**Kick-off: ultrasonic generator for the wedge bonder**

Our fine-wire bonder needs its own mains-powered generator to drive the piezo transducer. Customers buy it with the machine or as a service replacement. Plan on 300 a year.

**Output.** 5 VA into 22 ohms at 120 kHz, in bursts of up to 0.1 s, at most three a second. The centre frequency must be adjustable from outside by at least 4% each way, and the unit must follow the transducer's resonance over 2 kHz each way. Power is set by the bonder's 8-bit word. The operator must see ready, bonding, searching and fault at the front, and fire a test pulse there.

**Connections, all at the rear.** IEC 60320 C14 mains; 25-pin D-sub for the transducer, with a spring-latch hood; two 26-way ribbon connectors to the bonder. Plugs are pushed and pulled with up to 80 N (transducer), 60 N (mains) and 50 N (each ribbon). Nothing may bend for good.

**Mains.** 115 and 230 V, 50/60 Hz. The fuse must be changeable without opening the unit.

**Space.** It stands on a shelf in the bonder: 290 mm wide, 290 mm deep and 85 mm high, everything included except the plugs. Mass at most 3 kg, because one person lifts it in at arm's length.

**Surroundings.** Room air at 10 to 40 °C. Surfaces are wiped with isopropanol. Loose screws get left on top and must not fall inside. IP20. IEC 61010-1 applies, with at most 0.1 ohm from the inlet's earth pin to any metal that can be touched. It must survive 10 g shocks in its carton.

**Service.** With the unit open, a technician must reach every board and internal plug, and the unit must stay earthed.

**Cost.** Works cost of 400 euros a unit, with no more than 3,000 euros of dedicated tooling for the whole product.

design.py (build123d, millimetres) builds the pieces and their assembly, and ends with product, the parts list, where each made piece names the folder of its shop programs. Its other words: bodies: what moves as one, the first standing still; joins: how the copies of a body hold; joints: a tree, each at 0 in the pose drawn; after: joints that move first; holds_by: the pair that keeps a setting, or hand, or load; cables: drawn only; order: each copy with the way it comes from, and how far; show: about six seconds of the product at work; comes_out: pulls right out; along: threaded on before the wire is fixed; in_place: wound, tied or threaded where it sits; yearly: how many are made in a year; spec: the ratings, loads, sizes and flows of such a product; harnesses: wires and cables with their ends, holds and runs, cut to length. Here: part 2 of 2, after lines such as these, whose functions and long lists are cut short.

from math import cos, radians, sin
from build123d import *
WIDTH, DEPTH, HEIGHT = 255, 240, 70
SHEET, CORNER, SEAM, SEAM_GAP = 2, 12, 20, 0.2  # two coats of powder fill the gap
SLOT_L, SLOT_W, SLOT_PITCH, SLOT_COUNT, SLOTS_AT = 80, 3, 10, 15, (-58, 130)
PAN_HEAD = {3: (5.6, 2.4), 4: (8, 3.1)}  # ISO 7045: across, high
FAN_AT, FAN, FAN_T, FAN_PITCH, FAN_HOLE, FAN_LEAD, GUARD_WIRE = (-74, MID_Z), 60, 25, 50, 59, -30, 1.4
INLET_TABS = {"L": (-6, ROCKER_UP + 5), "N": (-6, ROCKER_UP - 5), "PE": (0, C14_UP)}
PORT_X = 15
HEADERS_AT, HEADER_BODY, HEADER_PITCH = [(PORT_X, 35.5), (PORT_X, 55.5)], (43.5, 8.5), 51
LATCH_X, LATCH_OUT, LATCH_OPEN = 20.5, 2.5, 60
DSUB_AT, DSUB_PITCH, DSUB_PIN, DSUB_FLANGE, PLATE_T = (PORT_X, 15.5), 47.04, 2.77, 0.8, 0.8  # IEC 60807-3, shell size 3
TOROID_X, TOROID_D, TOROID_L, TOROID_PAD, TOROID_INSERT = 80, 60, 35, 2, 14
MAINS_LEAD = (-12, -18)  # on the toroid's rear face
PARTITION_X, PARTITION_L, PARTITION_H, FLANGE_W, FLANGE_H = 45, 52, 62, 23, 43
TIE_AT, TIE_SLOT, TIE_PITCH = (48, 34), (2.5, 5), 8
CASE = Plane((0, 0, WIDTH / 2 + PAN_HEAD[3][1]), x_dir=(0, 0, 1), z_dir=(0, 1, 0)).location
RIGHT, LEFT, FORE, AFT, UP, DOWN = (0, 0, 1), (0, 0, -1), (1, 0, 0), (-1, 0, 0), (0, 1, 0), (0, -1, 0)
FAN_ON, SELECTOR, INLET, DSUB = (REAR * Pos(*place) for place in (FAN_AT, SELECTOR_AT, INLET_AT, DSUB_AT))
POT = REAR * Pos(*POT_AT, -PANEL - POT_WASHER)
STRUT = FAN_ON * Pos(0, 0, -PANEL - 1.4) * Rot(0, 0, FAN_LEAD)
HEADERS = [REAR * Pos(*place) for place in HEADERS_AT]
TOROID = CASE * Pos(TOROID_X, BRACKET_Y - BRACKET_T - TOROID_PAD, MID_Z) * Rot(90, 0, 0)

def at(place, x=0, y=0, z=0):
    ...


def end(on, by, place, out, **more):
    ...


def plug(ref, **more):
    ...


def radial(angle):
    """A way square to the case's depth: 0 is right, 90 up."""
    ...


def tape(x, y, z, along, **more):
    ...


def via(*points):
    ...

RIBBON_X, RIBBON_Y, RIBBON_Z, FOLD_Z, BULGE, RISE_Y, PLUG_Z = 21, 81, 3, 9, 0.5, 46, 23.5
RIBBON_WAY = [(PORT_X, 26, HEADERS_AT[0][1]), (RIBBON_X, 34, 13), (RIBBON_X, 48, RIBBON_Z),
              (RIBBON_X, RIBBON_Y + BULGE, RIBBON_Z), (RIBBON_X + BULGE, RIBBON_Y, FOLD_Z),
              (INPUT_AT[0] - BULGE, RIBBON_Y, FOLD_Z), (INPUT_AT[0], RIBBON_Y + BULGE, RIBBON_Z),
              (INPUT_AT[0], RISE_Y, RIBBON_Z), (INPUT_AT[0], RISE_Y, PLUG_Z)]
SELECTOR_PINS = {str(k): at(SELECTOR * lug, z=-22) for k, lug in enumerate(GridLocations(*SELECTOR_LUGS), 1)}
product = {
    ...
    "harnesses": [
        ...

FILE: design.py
        # Every mains wire ends in an insulated receptacle that grips its insulation too
        {"name": "Mains", "after": "Transformer screw, thread lock-1",
         "ends": {**{pole: end("Mains inlet-1", "spade 4.8", at(INLET, *INLET_TABS[pole], -31), FORE) for pole in "LN"},
                  "selector": end("Voltage selector-1", "spade 2.8", at(SELECTOR, z=-22), FORE, pins=SELECTOR_PINS),
                  "primary": end("Mains transformer-1", "lead", at(TOROID, *MAINS_LEAD, TOROID_L), AFT, row=RIGHT, pitch=2)},
         "holds": {"fork": {"at": at(CASE, 78, 54, 54), "along": LEFT},
                   "tie": {"tie": "Partition-1", "at": at(CASE, PARTITION_X + SHEET + 3, *TIE_AT), "along": DOWN}},
         "runs": [["L", 17, "fork"], ["N", 19, "fork"], {"via": ["fork", 26, "selector"], "cover": "ties"},
                  {"via": ["selector", 34, "tie", 34, "primary"], "cover": "ties"}],
         "wires": [["L", "L.1", "selector.1", "0.5 mm2 brown", 0.5], ["N", "N.1", "selector.4", "0.5 mm2 blue", 0.5],
                   *[[net, f"selector.{k}", f"primary.{k}", f"AWG22 {colour} 600 V", 0.13]
                     for k, (net, colour) in enumerate([("L", "brown"), ("A end", "violet"), ("B start", "grey"), ("N", "blue")], 1)]]},
        {"name": "Secondary", "after": "Board screw-6",
         "ends": {"coil": end("Mains transformer-1", "lead", at(TOROID, -TOROID_D / 2, 0, 9), LEFT, row=FORE, pitch=2), "board": plug("J1")},
         "runs": [{"via": ["coil", 88, *via((42, 100, 36), (60, 118, 36)), "board"], "cover": "twisted"}],
         "wires": [[f"AC{k}", f"coil.{k}", f"board.{k}", "AWG22 yellow", 1.05] for k in (1, 2)]},
        {"name": "Fan", "after": "Board screw-6",
         "ends": {"fan": end("Fan-1", "lead", at(STRUT, 15), radial(FAN_LEAD), pitch=1.3), "board": plug("J2")},
         "holds": {"floor": tape(-32, 35, 1.2, FORE)},
         "runs": [{"via": ["fan", 57, at(STRUT, 26), at(STRUT, 38), *via((-34, 15, 14), (-32, 26, 3.5)), "floor"], "dressed": True},
                  ["floor", 48, "board"]],
         "wires": [["+23V", "fan.1", "board.1", "AWG26 red", 0.05], ["GND", "fan.2", "board.2", "AWG26 blue", 0.05]]},
        {"name": "Frequency", "after": "Fan nut-4",
         "ends": {"pot": end("Potentiometer-1", "solder", at(POT, 0, -6, -22.5), FORE, row=RIGHT, pitch=4), "board": plug("J6", after="Board screw-6")},
         "holds": {"floor": tape(-20, 40, 1.2, RIGHT, after="Panel screw-2")},
         "runs": [["pot", 60, "floor", 46, "board"]],
         "wires": [[net, f"pot.{k}", f"board.{k}", f"AWG26 {colour}", 0.001]
                   for k, (net, colour) in enumerate([("TRIM", "white"), ("GND", "black"), ("GND", "black")], 1)]},
        {"name": "Transducer", "after": "Connector nut-2",
         "ends": {"dsub": end("Transducer connector-1", "solder", at(DSUB, -5 * DSUB_PIN, 1.42, -8), FORE, row=RIGHT, pitch=DSUB_PIN),
                  "board": plug("J5", after="Board screw-6")},
         "holds": {"floor": tape(-3, 35, 1.7, FORE, after="Panel screw-2")},
         "runs": [{"via": ["dsub", 29, "floor", 80, *via((-5, 47, 20), (-10, 58, 42)), "board"], "cover": "twisted"}],
         "wires": [[net, f"dsub.{k}", f"board.{k}", f"AWG24 {colour}", 0.5]
                   for k, (net, colour) in enumerate([("HOT", "red"), ("RETURN", "white"), ("GND", "black")], 1)]},
        # The ribbons are pressed onto the panel headers' piercing contacts
        {"name": "Input ribbon", "after": "Bonding nut-1",
         "ends": {"panel": end("Ribbon header-1", "lead", at(HEADERS[0], z=-12), FORE, row=LEFT), "board": plug("J3", exit=AFT, after="Board screw-6")},
         "runs": [{"via": ["panel", 229, *via(*RIBBON_WAY), "board"], "dressed": True}],
         "cables": [{"kind": "ribbon 26-way", "from": "panel", "to": "board", "amps": 0.01}]},
        {"name": "Output ribbon", "after": "Board screw-6",
         "ends": {"panel": end("Ribbon header-2", "lead", at(HEADERS[1], z=-12), FORE, row=LEFT), "board": plug("J4", exit=AFT)},
         "runs": [{"via": ["panel", 78, *via((PORT_X, 56, HEADERS_AT[1][1]), (PORT_X, 61, PLUG_Z)), "board"], "dressed": True}],
         "cables": [{"kind": "ribbon 26-way", "from": "panel", "to": "board", "amps": 0.01}]},
        {"name": "Lamps", "after": "Panel screw-4",
         "ends": {"board": plug("J7"), "lamps": {"board": "Lamp board-1", "ref": "J1"}},
         "runs": [["board", 50, "lamps"]],
         "wires": [[net, f"board.{k}", f"lamps.{k}", "AWG26 grey", 0.02]
                   for k, net in enumerate(["+5V", "nREADY", "nRUN", "nSCAN", "nERROR", "BUTTON", "GND"], 1)]},
    ],
    # It runs on 115 V as well, and draws 22 W only while bonding at full power
    "spec": {
        "size": [DEPTH + 8, HEIGHT + 4, WIDTH + 2 * PAN_HEAD[3][1]], "grams": 2350, "volts": 230, "watts": 22, "ip": 20, "range_c": [10, 40],
        "mates": [["Mains inlet-1", "IEC 60320 C14"], ["Transducer connector-1", "D-sub 25"],
                  ["Ribbon header-1", "IDC 26"], ["Ribbon header-2", "IDC 26"]],
        "flows": [{"of": "air", "in": at(CASE, *SLOTS_AT, SHEET + 1), "out": at(FAN_ON, 0, 21.5, -1)}],
        "loads": [{"on": "Mains inlet-1", "newtons": 60, "way": FORE}, {"on": "Transducer connector-1", "newtons": 80, "way": FORE},
                  {"on": "Ribbon header-2", "newtons": 50, "way": FORE}, {"on": "Transducer connector-1", "newtons": 80, "way": AFT},
                  {"on": "Ribbon header-2", "newtons": 50, "way": AFT}, {"on": "Mains inlet-1", "newtons": 60, "way": AFT}],
    },
    "show": [
        {"move": {"power": 24, "latch 2": -LATCH_OPEN, "latch 1": -LATCH_OPEN}, "seconds": 1},
        {"move": {"power": 0}, "seconds": 0.5},
        {"light": True, "move": {"fan": 1080}, "seconds": 1.5, "steady": True},
        {"light": True, "move": {"fan": 2520, "frequency": 360}, "seconds": 2, "steady": True},
        {"light": True, "move": {"fan": 3240, "test": 0.5}, "seconds": 1, "steady": True},
    ],
}
